Installers of shielded office and data-centre cabling often need to join two finished patch cords at a wall plate or patch panel. They want to do it without stripping a cable or carrying a tool. They need a shielded Cat6A keystone inline coupler: a passive module with an RJ45 socket at each end, wired pin to pin, that clips into a keystone opening from behind. Both cords must plug in with their release tabs facing down. The coupler carries 10 Gbit/s Ethernet and up to 90 W of power over Ethernet, in dry rooms.

We are a connector maker with press, moulding, die-casting and assembly shops. Established suppliers do our plating, circuit boards, turned parts, wire forming, cable, extrusions and heat treatment.

| Subject | Target or limit |
|---|---|
| Volume | 300,000 a year |
| Factory cost | under €3 |
| Ports | IEC 60603-7: 11.9 x 6.8 mm for a plug of 11.68 x 6.6; pitch 1.02 |
| Panel | 1.5 mm sheet, opening 14.7 x 19.3 mm; visible face 14.5 x 16, standing 8.5 in front of the sheet |
| Neighbours | openings as close as 17.5 mm centre to centre |
| Size | at most 36 mm long, 24 high |
| Mass | at most 25 g |
| Pull on a latched cord | 50 N, coupler stays in the panel |
| Release from panel | one finger, under 20 N |
| Data | crosstalk and return loss of one Cat6A connection, to 500 MHz |
| Power | 1 A a contact, 57 V; at most 20 milliohms a contact |
| Insulation | 1,000 V between contacts; 0.36 mm between them, 1.4 mm along surfaces to the shield |
| Life | 750 matings, -10 to +60 °C |
| Fire | plastic that holds live metal: V-0 |

## Design

**What the brief loads**

1. **Cord pull.** A 50 N pull on the rear cord acts on the port's axis, about 7.3 mm above the face's lower edge. The panel holds the coupler below and above, so the upper catch takes about 50 × 8.1 / 20.3 = 20 N and the lower one 30 N.

2. **Current.** 90 W at about 50 V is 1.8 A, shared by four wires each way: 0.45 A a contact. The 1 A rating gives a margin of two.

**Eight lines that must change sides**

3. **A board joins the ports.** The ports face opposite ways with both tabs down, so contact 1 of one port lies opposite contact 8 of the other. Eight one-piece wires would have to cross in the air and could not cancel the plugs' crosstalk. A four-layer FR4 board crosses the lines and carries the cancelling copper.

4. **The board lies lengthwise, over both ports.** Standing between the ports, it would have at most about 13 x 15 mm, or 195 mm², inside a 14.5 x 16 body. Lying down it is 12.5 x 25.2 mm, or 315 mm², which leaves room for two cancelling stages. It is 0.8 mm thick.

**A contact that is longer than its room**

5. **Hairpin contacts.** A plug blade lifts a contact by about 0.5 mm. A straight beam of 5 mm and 0.45 thick would strain 1.5 × 0.45 × 0.5 / 5² = 1.35%. Phosphor bronze C5210 with a proof stress of 750 MPa yields near 0.7%. So the contact wraps round the board's end and is about 10 mm long from blade to solder: 0.34% by the same sum. The bend is 0.6 wide and the beam 0.45. All sixteen have one shape, with thick gold only where the plug wipes.

6. **A bar takes the lift off the solder.** The blades push the contacts up, which would peel their legs off the board. I estimate at most 1.9 N each, so 15 N a row. A bar moulded over the eight legs leads this into the housing's roof. It goes through reflow at about 250 °C, so it is PPS-GF40.

7. **A cheaper carrier stays out of the oven.** One PBT-GF30 V-0 frame carries the board, the fins between the hairpins, and the combs that space the tips. Making it one piece with the bars would put the whole frame in PPS; the cost target decides against that.

**A shield that can be cast**

8. **Two zinc castings, split across the middle.** The plug's catches face inward, 2.4 mm behind each face, and the board's pocket is wider than the port. Neither can be cored from the mouth. A lengthwise split would run the seam through both ports, where a seated plug has only about 0.25 mm of play. With a cross seam, each half is cored from its face and from the seam. Hot-chamber casting suits the volume; machining would break the cost target.

9. **Port size.** Draft of 0.5 degrees takes the port from 12.1 x 7.0 at the mouth to 11.95 x 6.85 at the plug's stop, 8.5 mm in. Plating of 15 micrometres leaves 11.92 x 6.82.

10. **Closing the seam without screws.** Two square dowels, 1.65 across the corners, press into 1.6 mm holes. They locate the halves and carry the shield across. Two tabs snap over lugs as a backstop. All 50 N can cross here: beside its window each tab has 2.7 x 0.69 mm, so 50 / (2 × 2.7 × 0.69) = 13 MPa. The windows have 0.2 mm of play, so the tabs always drop in and the dowels set the seam.

11. **Earthing the plug.** A phosphor-bronze spring of 0.15 mm in each port has two leaves. Their inner faces stand 11.26 apart, so a centred plug spreads each by about 0.2 mm.

**Holding on to the panel**

12. **Fixed hook below, moving tooth above.** The hook is cast. A cast arm above would fail: its stroke needs 1.5% strain, and zinc yields near 0.3%. The arm is acetal, 9.8 x 1.2 mm.

13. **Stroke.** The tooth lets go 1.0 mm below its free height, and the deck beneath stops the arm at about 1.3. With the finger 10.7 mm from the root and the tooth at 13.3, strain at the stop is 3 × 1.2 × 1.3 / (10.7 × 29.2) = 1.5%, or 42 MPa at a modulus of 2,800.

14. **A steel tongue against creep.** The panel keeps the arm bent by almost 0.4 mm for years, and acetal alone would relax. A 0.2 mm tongue of 301 stainless backs it.

15. **An undercut tooth.** Its face leans 10 degrees over the panel. At the stop the arm's end has turned by 3 × 1.3 / 29.2 rad, or 7.7 degrees, so the face never turns into a ramp.

**How each piece is made**

- Housings: hot-chamber zinc casting, two side slides, a third for the latch seat; copper and nickel plate. The heavy lower corners are cored out.
- Latch: moulded acetal, gated at the foot, one slide.
- Carrier: moulded with no slide; the comb slots open upward.
- Contact bars: insert-moulded over contacts still on their strip.
- Contacts and both kinds of spring: progressive stamping; bend radii at least twice the thickness.
- Board: etched and routed in panels by a board supplier, to our drawing. No catalogue parts are bought.

**Order of assembly**

1. Mould a bar over each row of eight contacts and cut the row free.
2. Slide a row over each end of the pasted board and reflow.
3. Press the board onto the carrier's four pegs, which enter the bars; the contact tips land on the comb floors.
4. Push a shield spring into each port and fold its tabs behind the back wall.
5. Hook the tongue into the latch and press both into the rear housing's seat.
6. Press the board module into the rear housing.
7. Press on the front housing until the seam shuts and the tabs snap. This traps latch and module.
8. Gauge the ports; test wire map, shield and insulation.

**Check against the brief**

- Volume: not shown yet. Every formed piece comes from a die or mould, which suits 300,000 a year, but cycle times and assembly capacity must be worked out.
- Cost: not costed; pieces and assembly must be priced against €3 before release. One contact shape, selective gold, small PPS bars and no screws serve it.
- Ports: open. Drawn 11.92 x 6.82 at the stop, pitch 1.02, but 0.02 mm to spare is less than a casting's tolerance, so the cores must be made larger to cover it.
- Panel: met; face 14.5 x 16, hook 8.5 behind it, 0.2 mm of play on the sheet.
- Neighbours: met, 17.0 wide over the shoulders.
- Size: met, 32 long and 21.8 high from hook to tooth.
- Mass: met, 21 g.
- Cord pull: to be tested. On paper 20 N on the tooth bends the arm like 1.5 × 20 × 1.7 / 13.3 = 3.8 N on its crest, where about 7 N lets go. In an oversize opening of 19.8 mm the catch falls to 0.5 mm, the coupler can rattle, and the hold then leans on friction: 3.8 N bends the arm 1.0 × 3.8 / 7 = 0.54 mm. This stays open. We must ask the buyer for the largest opening; if it is 19.8, the tooth must be taller or the arm stiffer.
- Release: to be tested; about 10 N expected, 7 from the arm and the rest from the tongue.
- Data: missed on paper, and to be tested. I estimate near-end crosstalk 0.2 dB short of one connection's limit at 250 MHz with mid-range plugs, and 4 to 9 dB short with plugs at the ends of their range. Return loss, and crosstalk up to 500 MHz, are still to be calculated. Trimming the board's copper can't mend both ends of the range at once, so before release the first cancelling stage must move off the board to the contacts, close to the plug's blades, and the coupler must pass on a network analyser with plugs from both ends. This will add cost and may crowd the gaps between contacts. The model doesn't have this change yet: its contacts carry no cancelling stage.
- Power: to be tested. The contact's metal has 0.00013 × 10 / 0.2025 = 6 milliohms; the touching faces add to that. Board heating at 1 A in all lines also needs measuring.
- Insulation: to be tested. The hairpins stand 0.42 mm apart, against 0.36, but I expect only about 0.37 between solder pads; they must be narrowed to allow for etching. Creepage to the shield is about 1.4 mm, with no margin, and must be measured with the 1,000 V test.
- Life: to be tested. The highest plug, forced against the port's roof, may give the contacts a slight set; the force left after it needs a sum. So does the latch's hold at 60 °C, where acetal is softer. Matings at -10 °C belong in the test.
- Fire: open. PBT, PPS and FR4 are V-0 grades, but the carrier's fins are only 0.3 mm thick; a PBT listed V-0 at that thickness must be chosen. The acetal latch holds no live metal, but it does burn.

design.py (build123d, millimetres) builds the pieces and their assembly, and ends with product, the parts list, where each made piece names the folder of its shop programs. Its other words: joins: how the copies of a body hold; flexible: thin and springy; stops: copies that meet at the end of a range; order: each copy with the way it comes from, and how far; show: about six seconds of the product at work; stands: false if it is held, hung or bolted down; mounted: what a wall, door or bench holds; set: formed after fitting; bends: pressed aside as the other moves; limbs: a latch, tab or flap that bends as part of its piece; yearly: how many are made in a year; spec: the ratings, loads, sizes and flows of such a product; tools: tool points with their payload.

FILE: design.py
"""Shielded Cat6A keystone inline coupler: two RJ45 ports back to back, wired pin to pin."""

from math import cos, radians, sin, tan

from build123d import *


# Housings: the face lies at y = 0, its lower edge at z = 0
FACE_W, FACE_H = 14.5, 16  # keystone face
LENGTH = 32
SEAM = LENGTH / 2
DRAFT = 0.5
SLOPE = tan(radians(DRAFT))
EDGE_R, FACE_R, LEAD_IN = 0.3, 0.15, 0.2
WALL, PLAY, CRUSH = 1, 0.1, 0.05  # CRUSH: how far a plastic rib is pressed in
LABEL_W, LABEL_H, LABEL_Z = 8.7, 3, 13.35
BADGE_W, BADGE_H, BADGE_X, BADGE_Z = 3, 2.4, -5.2, 1.7
LABEL_DEPTH = 0.25
NOTCH_X, NOTCH_Z = 5.95, (12.65, 15.3)

# RJ45 jack, IEC 60603-7: 11.9 x 6.8 at the stop, latch slots 6.3 and 4.06, catch 2.4 behind the face
PORT_W, PORT_Z = 12.1, (3.85, 10.85)
KEY_W, KEY_Z = 6.3, 2.25
KEY_TIP_W, KEY_TIP_Z = 4.06, 0.8
CATCH_Y, STOP_Y, STOP_H = 2.4, 8.5, 0.5
TOP_STOP_X, TOP_STOP_Z = 5.2, 9.9  # for the plug's upper corners
PITCH, WAYS = 1.02, 8
GROOVE_X, GROOVE_Z = 6.55, (4.8, 9.1)
BACK_Y, BACK_T = 12, 1.3  # the port's back wall
RIM_W, RIM_Z, RIM_H, RIM_BEVEL = 10.25, 6.15, 0.5, 25
TAB_HOLE_X, TAB_HOLE_Z = (5.15, 5.9), (8.5, 9.25)  # for the shield spring's tabs

# Rooms cored from the seam, sized at the seam
POCKET_W, POCKET_Z = 13.25, (12.1, 15.45)
BAY_W, BAY_Z = 10.4, 9.5  # keeps the metal 1.2 from the outer contacts
COMB_SLOT_W, COMB_SLOT_Z = 9.1, 6.8
CHANNEL_W, CHANNEL_Z = 6.55, (0.7, 4.7)
HOLLOW_W, CORE_R = 12.4, 0.5
CORING_X, CORING_TOP, CORING_Y = 4.1, 2.95, 5

# Keystone panel: opening 14.7 x 19.3 in sheet of 1.5, between the catches and the shoulders
PANEL_Y = (8.5, 10.2)  # catches and shoulders
HOOK_W, HOOK_H, HOOK_BASE_W, HOOK_BASE_H = 11.9, 1.6, 12.8, 1.4
HOOK_RAMP, HOOK_LAND = 2, 1
SHOULDER_X, SHOULDER_LEN, SHOULDER_Z = 8.5, 2.6, (0, 3.3)
VEE_Y, VEE_FLAT = 15.2, 0.6
DECK_W, DECK_H, DECK_Y = 13.1, 0.4, 6.2
RECESS_W, RECESS_Y = 5.3, 12.7
FLOOR_SLOT_W, FLOOR_SLOT_Y = 3.8, 11.2

# Snap between the housings
SNAP_X, SNAP_T, SNAP_H, SNAP_END = 7.35, 0.8, 5.6, 30.2
LUG_Y, LUG_LEN, LUG_W, LUG_H, LUG_LAND, LUG_PLAY = 28.5, 2.4, 2.6, 0.55, 0.6, 0.15
CATCH_PLAY = 0.2  # before plating

# Dowels, which locate the housings and close the shield across the seam
DOWEL_AT, BOSS = (5.1, 5.1), 2.9
DOWEL_CORNERS, DOWEL_LEN, DOWEL_HOLE, DOWEL_DEPTH = 1.65, 2.2, 1.6, 3  # plating makes the corners 0.06 tighter

# Latch and its seat: y from the seam, z from the rear housing's roof
SEAT_X = (5.65, 6.55)
LIP_X, LIP_Y, SEAT_H = 3.1, (7.5, 11.5), 1.9
SEAT_GAP, ROOT_Y = 1.2, 6
FOOT_W, FOOT_T, SPINE_W, SPINE_H = 11, 1.15, 5.9, 1.7
FOOT_RIB_X, FOOT_RIB_H, FOOT_RIB_LEAD = (4.9, 5.4), 0.13, 0.8
ARM_W, ARM_T, ARM_TIP, ARM_RISE = 9.8, 1.2, (-9.8, 3.15), 2
TOOTH_W, TOOTH_Z, PAD_Z = 6.8, 4, 3.8
TOOTH_LAND, TOOTH_UNDERCUT, BEARING_Z = 0.2, 10, 3.4  # the panel presses the bearing land down 0.4
NOSE_LAND, PAD_LEN, PAD_LAND = 0.4, 5.5, 1.5
PAD_CORE_W, PAD_CORE_LEN, PAD_CORE_H = 7.4, 2.4, 0.6
WING_W, WING_Z = 12.8, (1.55, 3.6)
WING_LEN = 2.5
BUMPER_X, BUMPER_Y, BUMPER_Z = (4.3, 6), (-4.1, -3.3), 1.3
TOE_X, TOE_T = (2.35, 6.5), 0.8
CLAW_X, CLAW_LEN, CLAW_H = (3, 6), 1.2, 0.6
LATCH_R, LATCH_SWING = 0.6, 5.7

# Latch spring: a steel tongue that backs the arm against creep
TONGUE_W, TONGUE_T, TONGUE_R = 4.5, 0.2, 0.8
TONGUE_TIP_Y, TONGUE_KINK_Y, TONGUE_END = -8.5, 0.3, (10.5, 1.6)
TONGUE_SLOT, TONGUE_SLOT_Y = (1.8, 1.6), -6.7

# Shield spring: a U-plate with two leaves, which press on the plug's shield and on the housing
SHIELD_T, SHIELD_R = 0.15, 0.3
SHIELD_Z, SHIELD_BAR_Z = (4.7, 8.65), 6.05
SHIELD_ARM_X = (5.25, 5.75)  # the arms end where the leaves' bends begin
LEAF_ROOT_X, LEAF_CREST, LEAF_TIP = 6.25, (5.7, 4.4), (6.47, 1.5)
LEAF_Z, LEAF_FLARE_Y, LEAF_R = (5.05, 8.75), (7.8, 10.5), 0.6
FOLD_LEN, FOLD_R = 1.5, 0.45

# Contacts: 1.1 N on the lowest plug blade, 1.9 N and 590 MPa on the highest; 10 long from blade to board
# Phosphor bronze C5210 in spring temper, with a proof stress of 750 MPa
CONTACT_W, CONTACT_T, CONTACT_R = 0.45, 0.45, 0.9
CONTACT_ANGLE, CONTACT_TIP_Y, LEG_END = 25, 11.5, 9.3
HAIRPIN_Y, HAIRPIN_W = 3.45, 0.6
BEAM_TAPER_Y, LEG_WAIST_Y = (3.6, 4.4), (4.7, 5.2, 8.3, 8.6)
SOLDER_Y, SOLDER_T = (4.65, 7.1), 0.05
PRELOAD = 1.2  # degrees by which the hairpin is left open

# Contact bar of PPS, V-0, moulded over the legs of eight contacts; it goes through reflow with them
BAR_Y, BAR_TOP, BAR_FOOT_X = (7.45, 9.95), 15.1, 4.3
BAR_RIB, BAR_RIB_X, BAR_RIB_BEVEL = (0.7, 1.6), 4.08, 30

# Comb; it stands before the rim, for 1.4 of creepage from the outer contacts
COMB_W, COMB_Z, COMB_SLOT = 8.7, 7.05, 0.6
COMB_Y, COMB_DEPTH, TEETH_Z, TEETH_LEAN = 10.7, 1.7, (7.65, 9.4), 0.7  # the teeth lean back as the tips swing

# Carrier and board
CARRIER_WALL, RIB_D = 0.8, 0.8
SKIRT_W, SKIRT_Z, CHEEK_Z = 9.8, 10.95, 9.6
FIN_Y, FIN_Z, FIN_SLOT = 2.5, (12.4, 13.5), 0.72
PEG_AT, PEG_TOP = (5.2, 8.7), 14.9
PEG_D, PEG_SEAT, PEG_HOLE = 1.03, 1, 1.1  # the peg, its seat across flats, and its hole in the board
BOARD_W, BOARD_L, BOARD_T, BOARD_Z, BOARD_R = 12.5, 25.2, 0.8, 13, 0.5

ROOF = FACE_H + SEAM * SLOPE
BELLY = -PANEL_Y[0] * SLOPE
LEG_Z = BOARD_Z + BOARD_T + SOLDER_T
WAY_X = [(way - (WAYS - 1) / 2) * PITCH for way in range(WAYS)]
WINDOW_W = 2 * WAY_X[-1] + FIN_SLOT
SIDES = (-1, 1)
PEGS = [(side * PEG_AT[0], PEG_AT[1]) for side in SIDES]


def across(y):
    """Sketch plane square to the ports, with x and z as its axes; it looks toward the face."""
    return Plane.XZ.offset(-y)


def span(u, v):
    """Corners of the rectangle between two pairs of limits."""
    (u0, u1), (v0, v1) = sorted(u), sorted(v)
    return (u0, v0), (u1, v0), (u1, v1), (u0, v1)


def centred(width):
    return -width / 2, width / 2


def sided(side, limits):
    return [side * limit for limit in limits]


def strip(path, thickness, radius):
    """Edge view of a bent strip, from the corners of its middle line and its inside radius."""
    with BuildSketch(mode=Mode.PRIVATE) as edge:
        with BuildLine():
            FilletPolyline(*path, radius=radius + thickness / 2)
        trace(line_width=thickness)
    return edge.sketch


def port_room():
    """The port with its keyway, stops, spring grooves and tab holes."""
    with BuildPart(mode=Mode.PRIVATE) as room:
        with BuildSketch(across(0)):
            Polygon(*span(centred(PORT_W), PORT_Z), align=None)
        extrude(amount=-STOP_Y, taper=DRAFT)
        with BuildSketch(across(0)):
            Polygon(*span(centred(PORT_W), (PORT_Z[0] + STOP_H, PORT_Z[1])), align=None)
            Polygon(*span((-GROOVE_X, GROOVE_X), GROOVE_Z), align=None)
        extrude(amount=-BACK_Y, taper=DRAFT)
        with BuildSketch(across(0)):
            Polygon(*span(centred(KEY_W), (KEY_Z, CHANNEL_Z[1])), align=None)
            Polygon(*span(centred(KEY_TIP_W), (KEY_TIP_Z, KEY_Z)), align=None)
        extrude(amount=-CATCH_Y)
        with BuildSketch(across(BACK_Y)):
            for side in SIDES:
                Polygon(*span(sided(side, TAB_HOLE_X), TAB_HOLE_Z), align=None)
        extrude(amount=-BACK_T)
        with BuildSketch(across(BACK_Y)):  # rim round the comb
            Polygon(*span(centred(RIM_W), (RIM_Z, FACE_H)), align=None)
        extrude(amount=RIM_H, taper=RIM_BEVEL, mode=Mode.SUBTRACT)
        with BuildSketch(across(BACK_Y)):  # upper stops
            for side in SIDES:
                Polygon(*span(sided(side, (TOP_STOP_X, GROOVE_X)), (TOP_STOP_Z, FACE_H)), align=None)
        extrude(amount=BACK_Y - STOP_Y, taper=DRAFT, mode=Mode.SUBTRACT)
    return room.part


def socket_half():
    """What both housings share: the body, one port, and the rooms behind it."""
    with BuildPart(mode=Mode.PRIVATE) as half:
        with BuildSketch(Plane.YZ):
            Polygon((0, 0), (PANEL_Y[0], BELLY), (SEAM, 0), (SEAM, ROOF), (0, FACE_H), align=None)
        extrude(amount=FACE_W / 2, both=True)
        fillet([e for e in half.edges() if abs(e.tangent_at().Y) > 0.9], EDGE_R)
        fillet(half.faces().sort_by(Axis.Y)[0].edges(), FACE_R)
        add(port_room(), mode=Mode.SUBTRACT)
        chamfer(half.faces().sort_by(Axis.Y)[0].inner_wires()[0].edges(), LEAD_IN)

        with BuildSketch(across(SEAM)):  # pocket for carrier and board
            Polygon(*span(centred(POCKET_W), POCKET_Z), align=None)
            Polygon(*span(centred(BAY_W), (BAY_Z, POCKET_Z[0])), align=None)
            Polygon(*span(centred(COMB_SLOT_W), (COMB_SLOT_Z, BAY_Z)), align=None)
        extrude(amount=SEAM - WALL, taper=DRAFT, mode=Mode.SUBTRACT)
        with BuildSketch(across(SEAM)):  # channel for the plug's tab; it ends on the catches
            Polygon(*span(centred(CHANNEL_W), CHANNEL_Z), align=None)
        extrude(amount=SEAM - CATCH_Y, taper=DRAFT, mode=Mode.SUBTRACT)
        with BuildSketch(across(SEAM)) as hollow:  # behind the back wall, round the dowels' bosses
            Polygon(*span(centred(HOLLOW_W), (CHANNEL_Z[0], PORT_Z[1])), align=None)
            with Locations(*[(side * DOWEL_AT[0], DOWEL_AT[1]) for side in SIDES]):
                Rectangle(BOSS, BOSS, mode=Mode.SUBTRACT)
            fillet(hollow.vertices(), CORE_R)
        extrude(amount=SEAM - BACK_Y - BACK_T, taper=DRAFT, mode=Mode.SUBTRACT)
        anvils = half.edges().filter_by(Axis.X).filter_by(lambda edge: abs(edge.center().Z - TAB_HOLE_Z[0]) < PLAY)
        fillet(anvils, FOLD_R)  # the shield spring's tabs are folded over these
        with BuildSketch(across(SEAM)) as corings:  # in the heavy lower corners
            for side in SIDES:
                Polygon(*span(sided(side, (CORING_X, HOLLOW_W / 2)), (CHANNEL_Z[0], CORING_TOP)), align=None)
            fillet(corings.vertices(), CORE_R)
        extrude(amount=SEAM - CORING_Y, taper=DRAFT, mode=Mode.SUBTRACT)

        with BuildSketch(across(SEAM)):  # hole for the other housing's dowel
            with Locations((-DOWEL_AT[0], DOWEL_AT[1])):
                Circle(DOWEL_HOLE / 2)
        extrude(amount=DOWEL_DEPTH, taper=DRAFT, mode=Mode.SUBTRACT)
        chamfer(half.edges(Select.LAST).filter_by(GeomType.CIRCLE).sort_by(Axis.Y)[-1], PLAY)
        with BuildSketch(across(SEAM)):  # square dowel, whose corners are crushed like a knurl
            with Locations(DOWEL_AT):
                RegularPolygon(DOWEL_CORNERS / 2, 4, rotation=45)
        extrude(amount=-DOWEL_LEN, taper=DRAFT)
        chamfer(half.faces().sort_by(Axis.Y)[-1].edges(), LEAD_IN)
    return half.part


def make_front_housing():
    catch, stop = PANEL_Y
    middle = FACE_H / 2
    with BuildPart() as housing:
        add(socket_half())
        with BuildSketch(across(0)):  # sunk fields for the legend and the maker's mark
            with Locations((0, LABEL_Z)):
                RectangleRounded(LABEL_W, LABEL_H, EDGE_R)
            with Locations((BADGE_X, BADGE_Z)):
                RectangleRounded(BADGE_W, BADGE_H, EDGE_R)
        extrude(amount=-LABEL_DEPTH, mode=Mode.SUBTRACT)
        with BuildSketch(across(0)):  # corner notches, which open into the pocket
            for side in SIDES:
                Polygon(*span(sided(side, (NOTCH_X, SHOULDER_X)), NOTCH_Z), align=None)
        extrude(amount=-WALL, taper=DRAFT, mode=Mode.SUBTRACT)

        with BuildSketch(across(SEAM)):  # deck
            Polygon(*span(centred(DECK_W), (ROOF - DECK_H, ROOF + DECK_H)), align=None)
        extrude(amount=SEAM - DECK_Y, taper=DRAFT)
        with BuildSketch(across(SEAM)):  # recess for the latch spring
            Polygon(*span(centred(RECESS_W), (ROOF, ROOF + WALL)), align=None)
        extrude(amount=SEAM - RECESS_Y, taper=DRAFT, mode=Mode.SUBTRACT)
        with BuildSketch(across(SEAM)):  # slot in the floor
            Polygon(*span(centred(FLOOR_SLOT_W), (-WALL, KEY_Z)), align=None)
        extrude(amount=SEAM - FLOOR_SLOT_Y, taper=DRAFT, mode=Mode.SUBTRACT)

        for width, height in (HOOK_BASE_W, HOOK_BASE_H), (HOOK_W, HOOK_H):  # fixed hook, stepped at its ends
            with BuildSketch(Plane.YZ):
                Polygon((catch - HOOK_LAND - HOOK_RAMP, 0), (catch - HOOK_LAND, -height), (catch, -height), (catch, 0), align=None)
            extrude(amount=width / 2, both=True)

        for side in SIDES:
            with BuildSketch(Plane.YZ.offset(side * (FACE_W / 2 - EDGE_R))):  # shoulder
                lower = [(VEE_Y, middle - VEE_FLAT / 2), (stop, SHOULDER_Z[1]), (stop, SHOULDER_Z[0]),
                         (stop + SHOULDER_LEN, SHOULDER_Z[0]), (SEAM, SHOULDER_Z[1])]
                Polygon(*lower, *[(y, FACE_H - z) for y, z in reversed(lower)], align=None)
            extrude(amount=side * (SHOULDER_X - FACE_W / 2 + EDGE_R))
            outermost = housing.edges().filter_by(Axis.Y).group_by(lambda edge: side * edge.center().X)[-1]
            fillet(outermost, EDGE_R)
            with BuildSketch(Plane.XY.offset(middle)):  # snap tab
                outer = SNAP_X + SNAP_T
                plan = [(SNAP_X, SEAM), (outer, SEAM), (outer, SNAP_END), (SNAP_X + (SNAP_END - SEAM) * SLOPE, SNAP_END)]
                Polygon(*[(side * x, y) for x, y in plan[::side]], align=None)
            extrude(amount=SNAP_H / 2, both=True)
            with BuildSketch(Plane.YZ.offset(side * SNAP_X)):
                with Locations((LUG_Y + CATCH_PLAY, middle)):
                    Rectangle(LUG_LEN + 2 * LUG_PLAY, LUG_W + 2 * LUG_PLAY, align=(Align.MAX, Align.CENTER))
            extrude(amount=side * SNAP_T, mode=Mode.SUBTRACT)
    return housing.part


def make_rear_housing():
    """Its own face lies at y = 0, so left and right are swapped."""
    lug = LENGTH - LUG_Y
    with BuildPart() as housing:
        add(socket_half())  # a second port like the first, and a plain face
        with BuildSketch(Plane.XY.offset(FACE_H / 2)):  # snap lugs
            for side in SIDES:
                plan = [(0, lug), (LUG_H, lug), (LUG_H, lug + LUG_LAND), (0, lug + LUG_LEN)]
                Polygon(*[(side * (FACE_W / 2 + x), y) for x, y in plan[::side]], align=None)
        extrude(amount=LUG_W / 2, both=True)

        floor = ROOF - LIP_Y[0] * SLOPE
        top = floor + SEAT_H
        with BuildSketch(across(SEAM - LIP_Y[0])):  # latch seat: two lips on short legs
            for side in SIDES:
                Polygon(*span(sided(side, SEAT_X), (floor - DECK_H, top)), align=None)
                Polygon(*span(sided(side, (LIP_X, SEAT_X[1])), (floor + SEAT_GAP, top)), align=None)
        extrude(amount=LIP_Y[1] - LIP_Y[0], taper=DRAFT)
        with BuildSketch(across(SEAM)):  # guide rail on one side
            Polygon(*span(SEAT_X, (FACE_H, top)), align=None)
        extrude(amount=LIP_Y[0])
        with BuildSketch(across(SEAM)):  # notch for the latch's claw
            Polygon(*span((-CLAW_X[0] + PLAY, -CLAW_X[1] - PLAY), (POCKET_Z[1] - PLAY, top)), align=None)
        extrude(amount=CLAW_LEN + 3 * PLAY, mode=Mode.SUBTRACT)
    return housing.part


def arm_top(y):
    return ARM_TIP[1] - (y - ARM_TIP[0]) * tan(radians(ARM_RISE))


def arm_under(y):
    return arm_top(y) - ARM_T


def make_latch():
    catch, stop = [y - SEAM for y in PANEL_Y]
    tip, tooth, heel, end = ARM_TIP[0], catch - PLAY, LIP_Y[0] - PLAY, LIP_Y[1]
    with BuildPart() as latch:
        with BuildSketch(Plane.YZ):  # nose, which passes through the panel
            Polygon((tip, arm_under(tip)), (stop, arm_under(stop)), (stop, arm_top(stop)), ARM_TIP, align=None)
        extrude(amount=ARM_W / 2, both=True)
        fillet(latch.edges().filter_by(Axis.Z).group_by(Axis.Y)[0], LATCH_R)
        fillet(latch.faces().sort_by(Axis.Z)[0].edges().filter_by_position(Axis.Y, tip - PLAY, stop - PLAY), EDGE_R)
        with BuildSketch(Plane.YZ) as arm:  # thumb pad, arm and root
            Polygon((stop, arm_under(stop)), (ROOT_Y, arm_under(ROOT_Y)), (ROOT_Y, 0), (heel, 0), (heel, arm_top(heel)),
                    (stop + PAD_LEN, arm_top(stop + PAD_LEN)), (stop + PAD_LAND, PAD_Z), (stop, PAD_Z), align=None)
            fillet(arm.vertices().sort_by_distance((ROOT_Y, arm_under(ROOT_Y)))[0], EDGE_R)
            fillet(arm.vertices().sort_by_distance((heel, arm_top(heel)))[0], LATCH_R)
        extrude(amount=ARM_W / 2, both=True)
        fillet(latch.edges().filter_by(Axis.Y).group_by(Axis.Z)[-1], LATCH_R)
        with BuildSketch(Plane.XY.offset(arm_under(stop) + PAD_CORE_H)):  # the thumb pad is cored from below
            with Locations((0, stop + WALL + PAD_CORE_LEN / 2)):
                RectangleRounded(PAD_CORE_W, PAD_CORE_LEN, LATCH_R)
        extrude(amount=-WALL, mode=Mode.SUBTRACT)

        crest = tooth + (TOOTH_Z - BEARING_Z) * tan(radians(TOOTH_UNDERCUT))
        with BuildSketch(Plane.YZ):  # tooth, and the land that bears on the panel's edge
            Polygon(ARM_TIP, (stop, arm_top(stop)), (stop, BEARING_Z), (tooth, BEARING_Z), (crest, TOOTH_Z), (tip, TOOTH_Z), align=None)
        extrude(amount=TOOTH_W / 2, both=True)
        with BuildSketch(Plane.YZ):  # ramp, which leads nose and tooth under the panel's edge
            Polygon((tip, arm_under(tip) + NOSE_LAND), (tooth - TOOTH_LAND, TOOTH_Z), (tip, TOOTH_Z), align=None)
        extrude(amount=ARM_W / 2, both=True, mode=Mode.SUBTRACT)
        with BuildSketch(across(stop)):  # wings, which bear on the back of the panel
            with Locations((0, sum(WING_Z) / 2)):
                RectangleRounded(WING_W, WING_Z[1] - WING_Z[0], EDGE_R)
            Polygon(*span(centred(ARM_W - 2 * LATCH_R), WING_Z), align=None, mode=Mode.SUBTRACT)
        extrude(amount=-WING_LEN)
        with BuildSketch(Plane.XY.offset(BUMPER_Z)):  # bumpers, which end the stroke on the deck
            for side in SIDES:
                Polygon(*span(sided(side, BUMPER_X), BUMPER_Y), align=None)
        extrude(amount=WING_Z[0] - BUMPER_Z)

        with BuildSketch(Plane.YZ):  # foot, which fills the seat
            Polygon(*span((ROOT_Y, end), (0, FOOT_T)), align=None)
        extrude(amount=FOOT_W / 2, both=True)
        for side in SIDES:
            with BuildSketch(Plane.YZ.offset(side * FOOT_RIB_X[0])):  # ribs, which the lips crush
                top = FOOT_T + FOOT_RIB_H
                Polygon((heel, FOOT_T), (end, FOOT_T), (end - FOOT_RIB_LEAD, top), (heel, top), align=None)
            extrude(amount=side * (FOOT_RIB_X[1] - FOOT_RIB_X[0]))
        with BuildSketch(Plane.YZ):  # spine, between the lips
            Polygon(*span((heel, end), (0, SPINE_H)), align=None)
        extrude(amount=SPINE_W / 2, both=True)
        with BuildSketch(Plane.YZ.offset(TOE_X[0])):  # toe, which stands against the deck
            Polygon(*span((PLAY, heel), (0, TOE_T)), align=None)
        extrude(amount=TOE_X[1] - TOE_X[0], taper=DRAFT)
        with BuildSketch(Plane.XY.offset(TOE_T / 2)):  # claw, which deepens the toe's hold
            Polygon(*span(CLAW_X, (PLAY, PLAY + CLAW_LEN)), align=None)
        extrude(amount=-TOE_T / 2 - CLAW_H)
        groove = centred(TONGUE_W + 2 * PLAY)
        with BuildSketch():  # groove and eye for the latch spring
            Polygon(*span(groove, (ROOT_Y, end)), align=None)
        extrude(amount=TONGUE_T, mode=Mode.SUBTRACT)
        with BuildSketch():
            Polygon(*span(groove, (TONGUE_END[0] - TONGUE_R - TONGUE_T / 2, TONGUE_END[0] + TONGUE_T)), align=None)
        extrude(amount=SPINE_H, mode=Mode.SUBTRACT)
    return latch.part


def tongue_path():
    """Tip, kink, heel and hook end."""
    middle = TONGUE_T / 2
    return [(TONGUE_TIP_Y, arm_under(TONGUE_TIP_Y) - middle), (TONGUE_KINK_Y, middle), (TONGUE_END[0], middle), TONGUE_END]

def make_latch_spring():
    with BuildPart() as spring:
        with BuildSketch(Plane.YZ):
            add(strip(tongue_path(), TONGUE_T, TONGUE_R))
        extrude(amount=TONGUE_W / 2, both=True)
        with BuildSketch():
            with Locations((0, TONGUE_SLOT_Y)):
                RectangleRounded(*TONGUE_SLOT, EDGE_R)
        extrude(amount=TOOTH_Z, mode=Mode.SUBTRACT)
    return spring.part

def leaf_path():
    """From one leaf's tip, over its crest and along the plate, to the other's tip."""
    right = [(LEAF_ROOT_X, BACK_Y - SHIELD_T / 2), LEAF_CREST, LEAF_TIP]
    return [(-x, y) for x, y in reversed(right)] + right


def fold_path(folded=True):
    """An arm and its tab, which stays straight until the spring is fitted."""
    front, back, top = BACK_Y - SHIELD_T / 2, BACK_Y + BACK_T + SHIELD_T / 2, SHIELD_Z[1] - SHIELD_T / 2
    path = [(front, SHIELD_BAR_Z), (front, top)]
    if folded:
        return path + [(back, top), (back, top - FOLD_LEN)]
    return path + [(back + FOLD_LEN - (FOLD_R + SHIELD_T / 2) * (2 - radians(90)), top)]


def make_shield_spring(folded=True):
    with BuildPart() as spring:
        with BuildSketch():
            add(strip(leaf_path(), SHIELD_T, SHIELD_R))
        extrude(amount=LEAF_Z[1])
        with BuildSketch(Plane.YZ) as leaf:
            Polygon((LEAF_TIP[1], LEAF_Z[0]), (BACK_Y, LEAF_Z[0]), (BACK_Y, SHIELD_BAR_Z), (LEAF_FLARE_Y[1], SHIELD_BAR_Z),
                    (LEAF_FLARE_Y[0], LEAF_Z[1]), (LEAF_TIP[1], LEAF_Z[1]), align=None)
            fillet(leaf.vertices().group_by(Axis.X)[0], LEAF_R)
        extrude(amount=FACE_W / 2, both=True, mode=Mode.INTERSECT)
        with BuildSketch(across(BACK_Y)) as plate:
            Polygon(*span(centred(2 * SHIELD_ARM_X[1]), (SHIELD_Z[0], SHIELD_BAR_Z + WALL)), align=None)
            Polygon(*span(centred(2 * SHIELD_ARM_X[0]), (SHIELD_BAR_Z, SHIELD_Z[1])), align=None, mode=Mode.SUBTRACT)
            fillet(plate.vertices().filter_by_position(Axis.Y, 0, SHIELD_BAR_Z + PLAY), EDGE_R)
        extrude(amount=SHIELD_T)
        for side in SIDES:  # arms, whose ends are folded behind the back wall
            with BuildSketch(Plane.YZ.offset(side * SHIELD_ARM_X[0])):
                add(strip(fold_path(folded), SHIELD_T, FOLD_R))
            extrude(amount=side * (SHIELD_ARM_X[1] - SHIELD_ARM_X[0]))
    return spring.part


def beam_z(y, lift=0):
    """Height of a contact's underside along its beam, or of a line that lies `lift` further into the strip."""
    angle = radians(CONTACT_ANGLE)
    return LEG_Z - CONTACT_R - (CONTACT_R + CONTACT_T - lift) / cos(angle) - (y - HAIRPIN_Y) * tan(angle)


def comb_cuts():
    """Side views of the room over the teeth, and of a slot, on whose sloping floor a contact's tip rests."""
    (floor, top), back, mouth = TEETH_Z, COMB_Y + COMB_DEPTH, (COMB_Y, beam_z(COMB_Y))
    foot = COMB_Y + (mouth[1] - floor) / tan(radians(CONTACT_ANGLE))
    room = mouth, (COMB_Y + TEETH_LEAN, top), (back, top), (back, BOARD_Z), (COMB_Y, BOARD_Z)
    slot = mouth, (foot, floor), (back - TEETH_LEAN, floor), (back, top), (COMB_Y, top)
    return room, slot


def contact_path():
    """Tip, hairpin and the leg's end."""
    half = CONTACT_T / 2
    corner = HAIRPIN_Y - (CONTACT_R + half) / tan(radians(CONTACT_ANGLE / 2))
    return [(CONTACT_TIP_Y, beam_z(CONTACT_TIP_Y, half)), (corner, LEG_Z + half), (LEG_END, LEG_Z + half)]


# Widths along y: wide round the hairpin, where it bends most, and at the leg's end, which locks in the bar
BEAM_WIDTHS = [*zip(BEAM_TAPER_Y, (HAIRPIN_W, CONTACT_W))]
LEG_WIDTHS = [*zip(LEG_WAIST_Y, (HAIRPIN_W, CONTACT_W, CONTACT_W, HAIRPIN_W))]


def make_contact():
    with BuildPart() as contact:
        with BuildSketch(Plane.YZ):
            add(strip(contact_path(), CONTACT_T, CONTACT_R))
        extrude(amount=HAIRPIN_W / 2, both=True)
        for widths, reach in ([*BEAM_WIDTHS, (SEAM, CONTACT_W), (SEAM, HAIRPIN_W)], -FACE_H), (LEG_WIDTHS, FACE_H):
            with BuildSketch(Plane.XY.offset(BOARD_Z)):
                for side in SIDES:
                    Polygon(*[(side * width / 2, y) for y, width in widths[::-side]], align=None)
            extrude(amount=reach, mode=Mode.SUBTRACT)
    return contact.part


def contact_row():
    contact = make_contact()
    return [Pos(x, 0, 0) * contact for x in WAY_X]


def make_contact_bar():
    roof = POCKET_Z[1] - (SEAM - PEG_AT[1]) * SLOPE
    with BuildPart() as bar:
        with BuildSketch(across(BAR_Y[0])):  # its feet leave the legs room for solder
            Polygon(*span(centred(BOARD_W), (LEG_Z - SOLDER_T, BAR_TOP)), align=None)
            Polygon(*span(centred(2 * BAR_FOOT_X), (0, LEG_Z)), align=None, mode=Mode.SUBTRACT)
        extrude(amount=BAR_Y[0] - BAR_Y[1])
        fillet(bar.edges().filter_by(Axis.Z).group_by(lambda edge: round(abs(edge.center().X)))[-1], EDGE_R)
        for x, top in (-BAR_RIB_X, roof + CRUSH), (0, roof), (BAR_RIB_X, roof + CRUSH):
            with BuildSketch(Plane.XY.offset(BAR_TOP)):  # ribs, which lead the plug's force into the housing's roof
                with Locations((x, PEG_AT[1])):
                    Rectangle(*BAR_RIB)
            extrude(amount=top - BAR_TOP, taper=BAR_RIB_BEVEL)
        with BuildSketch():  # seats for the pegs: hexagons, whose flats give without splitting the bar
            with Locations(*PEGS):
                RegularPolygon(PEG_SEAT / 2, 6, major_radius=False, rotation=30)
        extrude(amount=BAR_TOP, mode=Mode.SUBTRACT)
        add(contact_row(), mode=Mode.SUBTRACT)
    return bar.part


def make_carrier():
    """A frame under the board, the same at both ends."""
    front = WALL + PLAY + CARRIER_WALL
    with BuildPart() as carrier:
        with BuildSketch(across(SEAM)):  # rails, end wall and skirt, which stand between the contacts and the metal
            Polygon(*span(centred(POCKET_W - 2 * PLAY), (POCKET_Z[0], POCKET_Z[1] - PLAY)), align=None)
            Polygon(*span(centred(SKIRT_W), (SKIRT_Z, BOARD_Z)), align=None)
        extrude(amount=SEAM - WALL - PLAY, taper=DRAFT)
        with BuildSketch(across(SEAM)):
            Polygon(*span(centred(FACE_W), (BOARD_Z, FACE_H)), align=None)
            Polygon(*span(centred(WINDOW_W), (0, BOARD_Z)), align=None)
        extrude(amount=SEAM - front, mode=Mode.SUBTRACT)
        with BuildSketch(Plane.XY.offset(FIN_Z[0])):  # fins between the hairpins
            with Locations((0, front)):
                with GridLocations(PITCH, 0, WAYS - 1, 1):
                    Rectangle(PITCH - FIN_SLOT, FIN_Y - front, align=(Align.CENTER, Align.MIN))
        extrude(amount=FIN_Z[1] - FIN_Z[0])

        for width, bottom in (COMB_W, COMB_Z), (SKIRT_W - 2 * PLAY, CHEEK_Z):  # comb, and the cheeks that it hangs from
            with BuildSketch(Plane.XY.offset(BOARD_Z)):
                Polygon(*span(centred(width), (COMB_Y, COMB_Y + COMB_DEPTH + WALL)), align=None)
            extrude(amount=bottom - BOARD_Z, taper=DRAFT)
        room, slot = comb_cuts()
        with BuildSketch(Plane.YZ):
            Polygon(*room, align=None)
        extrude(amount=WAY_X[-1] + COMB_SLOT / 2, both=True, mode=Mode.SUBTRACT)
        with BuildSketch(*[Plane.YZ.offset(x) for x in WAY_X]):
            Polygon(*slot, align=None)
        extrude(amount=COMB_SLOT / 2, both=True, mode=Mode.SUBTRACT)

        with BuildSketch(Plane.XY.offset(BOARD_Z)):  # pegs, through the board and pressed into the bar
            with Locations(*PEGS):
                Circle(PEG_D / 2)
        extrude(amount=PEG_TOP - BOARD_Z)
        chamfer(carrier.edges().filter_by(GeomType.CIRCLE).group_by(Axis.Z)[-1], LEAD_IN)
        flank = POCKET_W / 2 - (SEAM - WALL) * SLOPE + CRUSH - RIB_D / 2
        with BuildSketch(Plane.XY.offset(BOARD_Z)):  # crush ribs, which centre it in the pocket and hold it endwise
            for side in SIDES:
                with Locations((side * flank, front - RIB_D / 2 + PLAY), (side * 2 * PITCH, WALL - CRUSH + RIB_D / 2)):
                    Circle(RIB_D / 2)
        extrude(amount=RIB_D / 2, both=True)
        mirror(about=across(SEAM))
    return carrier.part


PEG_HOLES = [(x, end * (SEAM - y)) for x, y in PEGS for end in SIDES]


def make_board():
    with BuildPart() as board:
        with BuildSketch():
            RectangleRounded(BOARD_W, BOARD_L, BOARD_R)
            with Locations(*PEG_HOLES):
                Circle(PEG_HOLE / 2, mode=Mode.SUBTRACT)
        extrude(amount=BOARD_T)
    return board.part


FRONT = Pos(0, 0, HOOK_H)
REAR = FRONT * Pos(0, LENGTH, 0) * Rot(0, 0, 180)
SEAT = FRONT * Pos(0, SEAM, ROOF) * Rot(-DRAFT, 0, 0)
PORTS = (FRONT, REAR)

if __name__ == "__main__":
    shield, bar, contact = make_shield_spring(), make_contact_bar(), make_contact()
    assembly = Compound(children=[
        FRONT * make_front_housing(),  # Front housing-1
        REAR * make_rear_housing(),  # Rear housing-1
        SEAT * make_latch(),  # Latch-1
        SEAT * make_latch_spring(),  # Latch spring-1
        *[port * shield for port in PORTS],  # Shield spring
        FRONT * make_carrier(),  # Carrier-1
        *[port * bar for port in PORTS],  # Contact bar
        *[port * Pos(x, 0, 0) * contact for port in PORTS for x in WAY_X],  # Contact
        FRONT * Pos(0, SEAM, BOARD_Z) * make_board(),  # Board-1
    ])

CONTACTS = [[f"Contact-{port * WAYS + way + 1}" for way in range(WAYS)] for port in (0, 1)]

product = {
    "name": "Shielded Cat6A keystone inline coupler",
    "yearly": 300000,
    "pieces": {
        "Front housing": {"folder": "front_housing", "material": "zinc", "finish": "nickel"},
        "Rear housing": {"folder": "rear_housing", "material": "zinc", "finish": "nickel"},
        "Latch": {"folder": "latch", "material": "acetal (POM)", "finish": "white plastic"},
        "Latch spring": {"folder": "latch_spring", "material": "stainless spring steel 301", "finish": "stainless steel", "flexible": True},
        "Shield spring": {"folder": "shield_spring", "material": "phosphor bronze", "finish": "nickel", "flexible": True, "set": True},
        "Carrier": {"folder": "carrier", "material": "PBT-GF30 V0", "finish": "white plastic"},
        "Contact bar": {"folder": "contact_bar", "material": "PPS-GF40", "finish": "beige plastic"},
        "Contact": {"folder": "contact", "material": "phosphor bronze", "finish": "gold", "flexible": True},
        "Board": {"folder": "board", "material": "FR4", "finish": "green plastic"},
    },
    "joins": [
        ["Front housing-1", "Rear housing-1", "press"],  # the dowels
        ["Front housing-1", "Rear housing-1", "snap"],  # the tabs
        ["Shield spring-1", "Front housing-1", "stake"],  # its tabs are folded over, not upset
        ["Shield spring-2", "Rear housing-1", "stake"],  # folded likewise
        ["Latch-1", "Rear housing-1", "press"],  # the foot's ribs
        *[["Carrier-1", f"{end} housing-1", "press"] for end in ("Front", "Rear")],  # the crush ribs
        *[["Carrier-1", f"Contact bar-{port}", "press"] for port in (1, 2)],  # the pegs
        *[[f"Contact bar-{port}", contact, "overmould"] for port, row in enumerate(CONTACTS, 1) for contact in row],
        *[[contact, "Board-1", "solder"] for port in CONTACTS for contact in port],
    ],
    # The arm bends along its whole length, not at its root alone
    "limbs": [{"name": "latch", "of": "Latch-1", "box": [[-WING_W, ARM_TIP[0] - 1, FOOT_T], [WING_W, ROOT_Y - EDGE_R, TOOTH_Z + 1]],
               "at": (SEAT * Pos(0, ROOT_Y - EDGE_R, arm_top(ROOT_Y) - ARM_T / 2)).position, "axis": [1, 0, 0], "range": [0, LATCH_SWING]}],
    "stops": [{"joint": "latch", "at": LATCH_SWING, "between": ["latch", "Front housing-1"]}],
    "bends": [["Latch spring-1", "Latch-1"]],
    "order": [
        {"put": ["Rear housing-1"]},
        {"put": ["Shield spring-2"], "from": [0, 1, 0], "travel": 15},
        {"group": "latch", "steps": [{"put": ["Latch-1"]}, {"put": ["Latch spring-1"], "from": [0, 0, -1], "travel": 5}]},
        {"put": ["@latch"], "from": [0, -1, SLOPE], "travel": 15},
        {"group": "front insert", "steps": [{"put": CONTACTS[0]}, {"put": ["Contact bar-1"], "from": [0, 0, 1], "travel": 5}]},
        {"group": "rear insert", "steps": [{"put": CONTACTS[1]}, {"put": ["Contact bar-2"], "from": [0, 0, 1], "travel": 5}]},
        {"group": "board", "steps": [{"put": ["Board-1"]},
                                     {"put": ["@front insert"], "from": [0, -1, 0], "travel": 10},
                                     {"put": ["@rear insert"], "from": [0, 1, 0], "travel": 10}]},
        {"group": "module", "steps": [{"put": ["Carrier-1"]}, {"put": ["@board"], "from": [0, 0, 1], "travel": 10}]},
        {"put": ["@module"], "from": [0, -1, 0], "travel": 18},
        {"group": "front", "steps": [{"put": ["Front housing-1"]}, {"put": ["Shield spring-1"], "from": [0, -1, 0], "travel": 15}]},
        {"put": ["@front"], "from": [0, -1, 0], "travel": 30},
    ],
    "show": [{"move": {"latch": angle}, "seconds": 1.5} for angle in (LATCH_SWING, 0, LATCH_SWING, 0)],
    "stands": False,
    "mounted": ["Front housing-1"],
    "spec": {
        "mates": [["Front housing-1", "keystone jack"], ["Front housing-1", "RJ45 jack"], ["Rear housing-1", "RJ45 jack"]],
        "swap": {"pull": [0, 1, 0], "grip": "Rear housing-1", "release": "latch", "tools": False},  # tipped off its hook first
        "amps": {"Contact-1": 1},
        "volts": 57,
        "loads": [{"on": "Rear housing-1", "newtons": 50, "way": [0, 1, 0]}],
        "size": [2 * SHOULDER_X, LENGTH, 21.8],
        "grams": 21,
    },
}
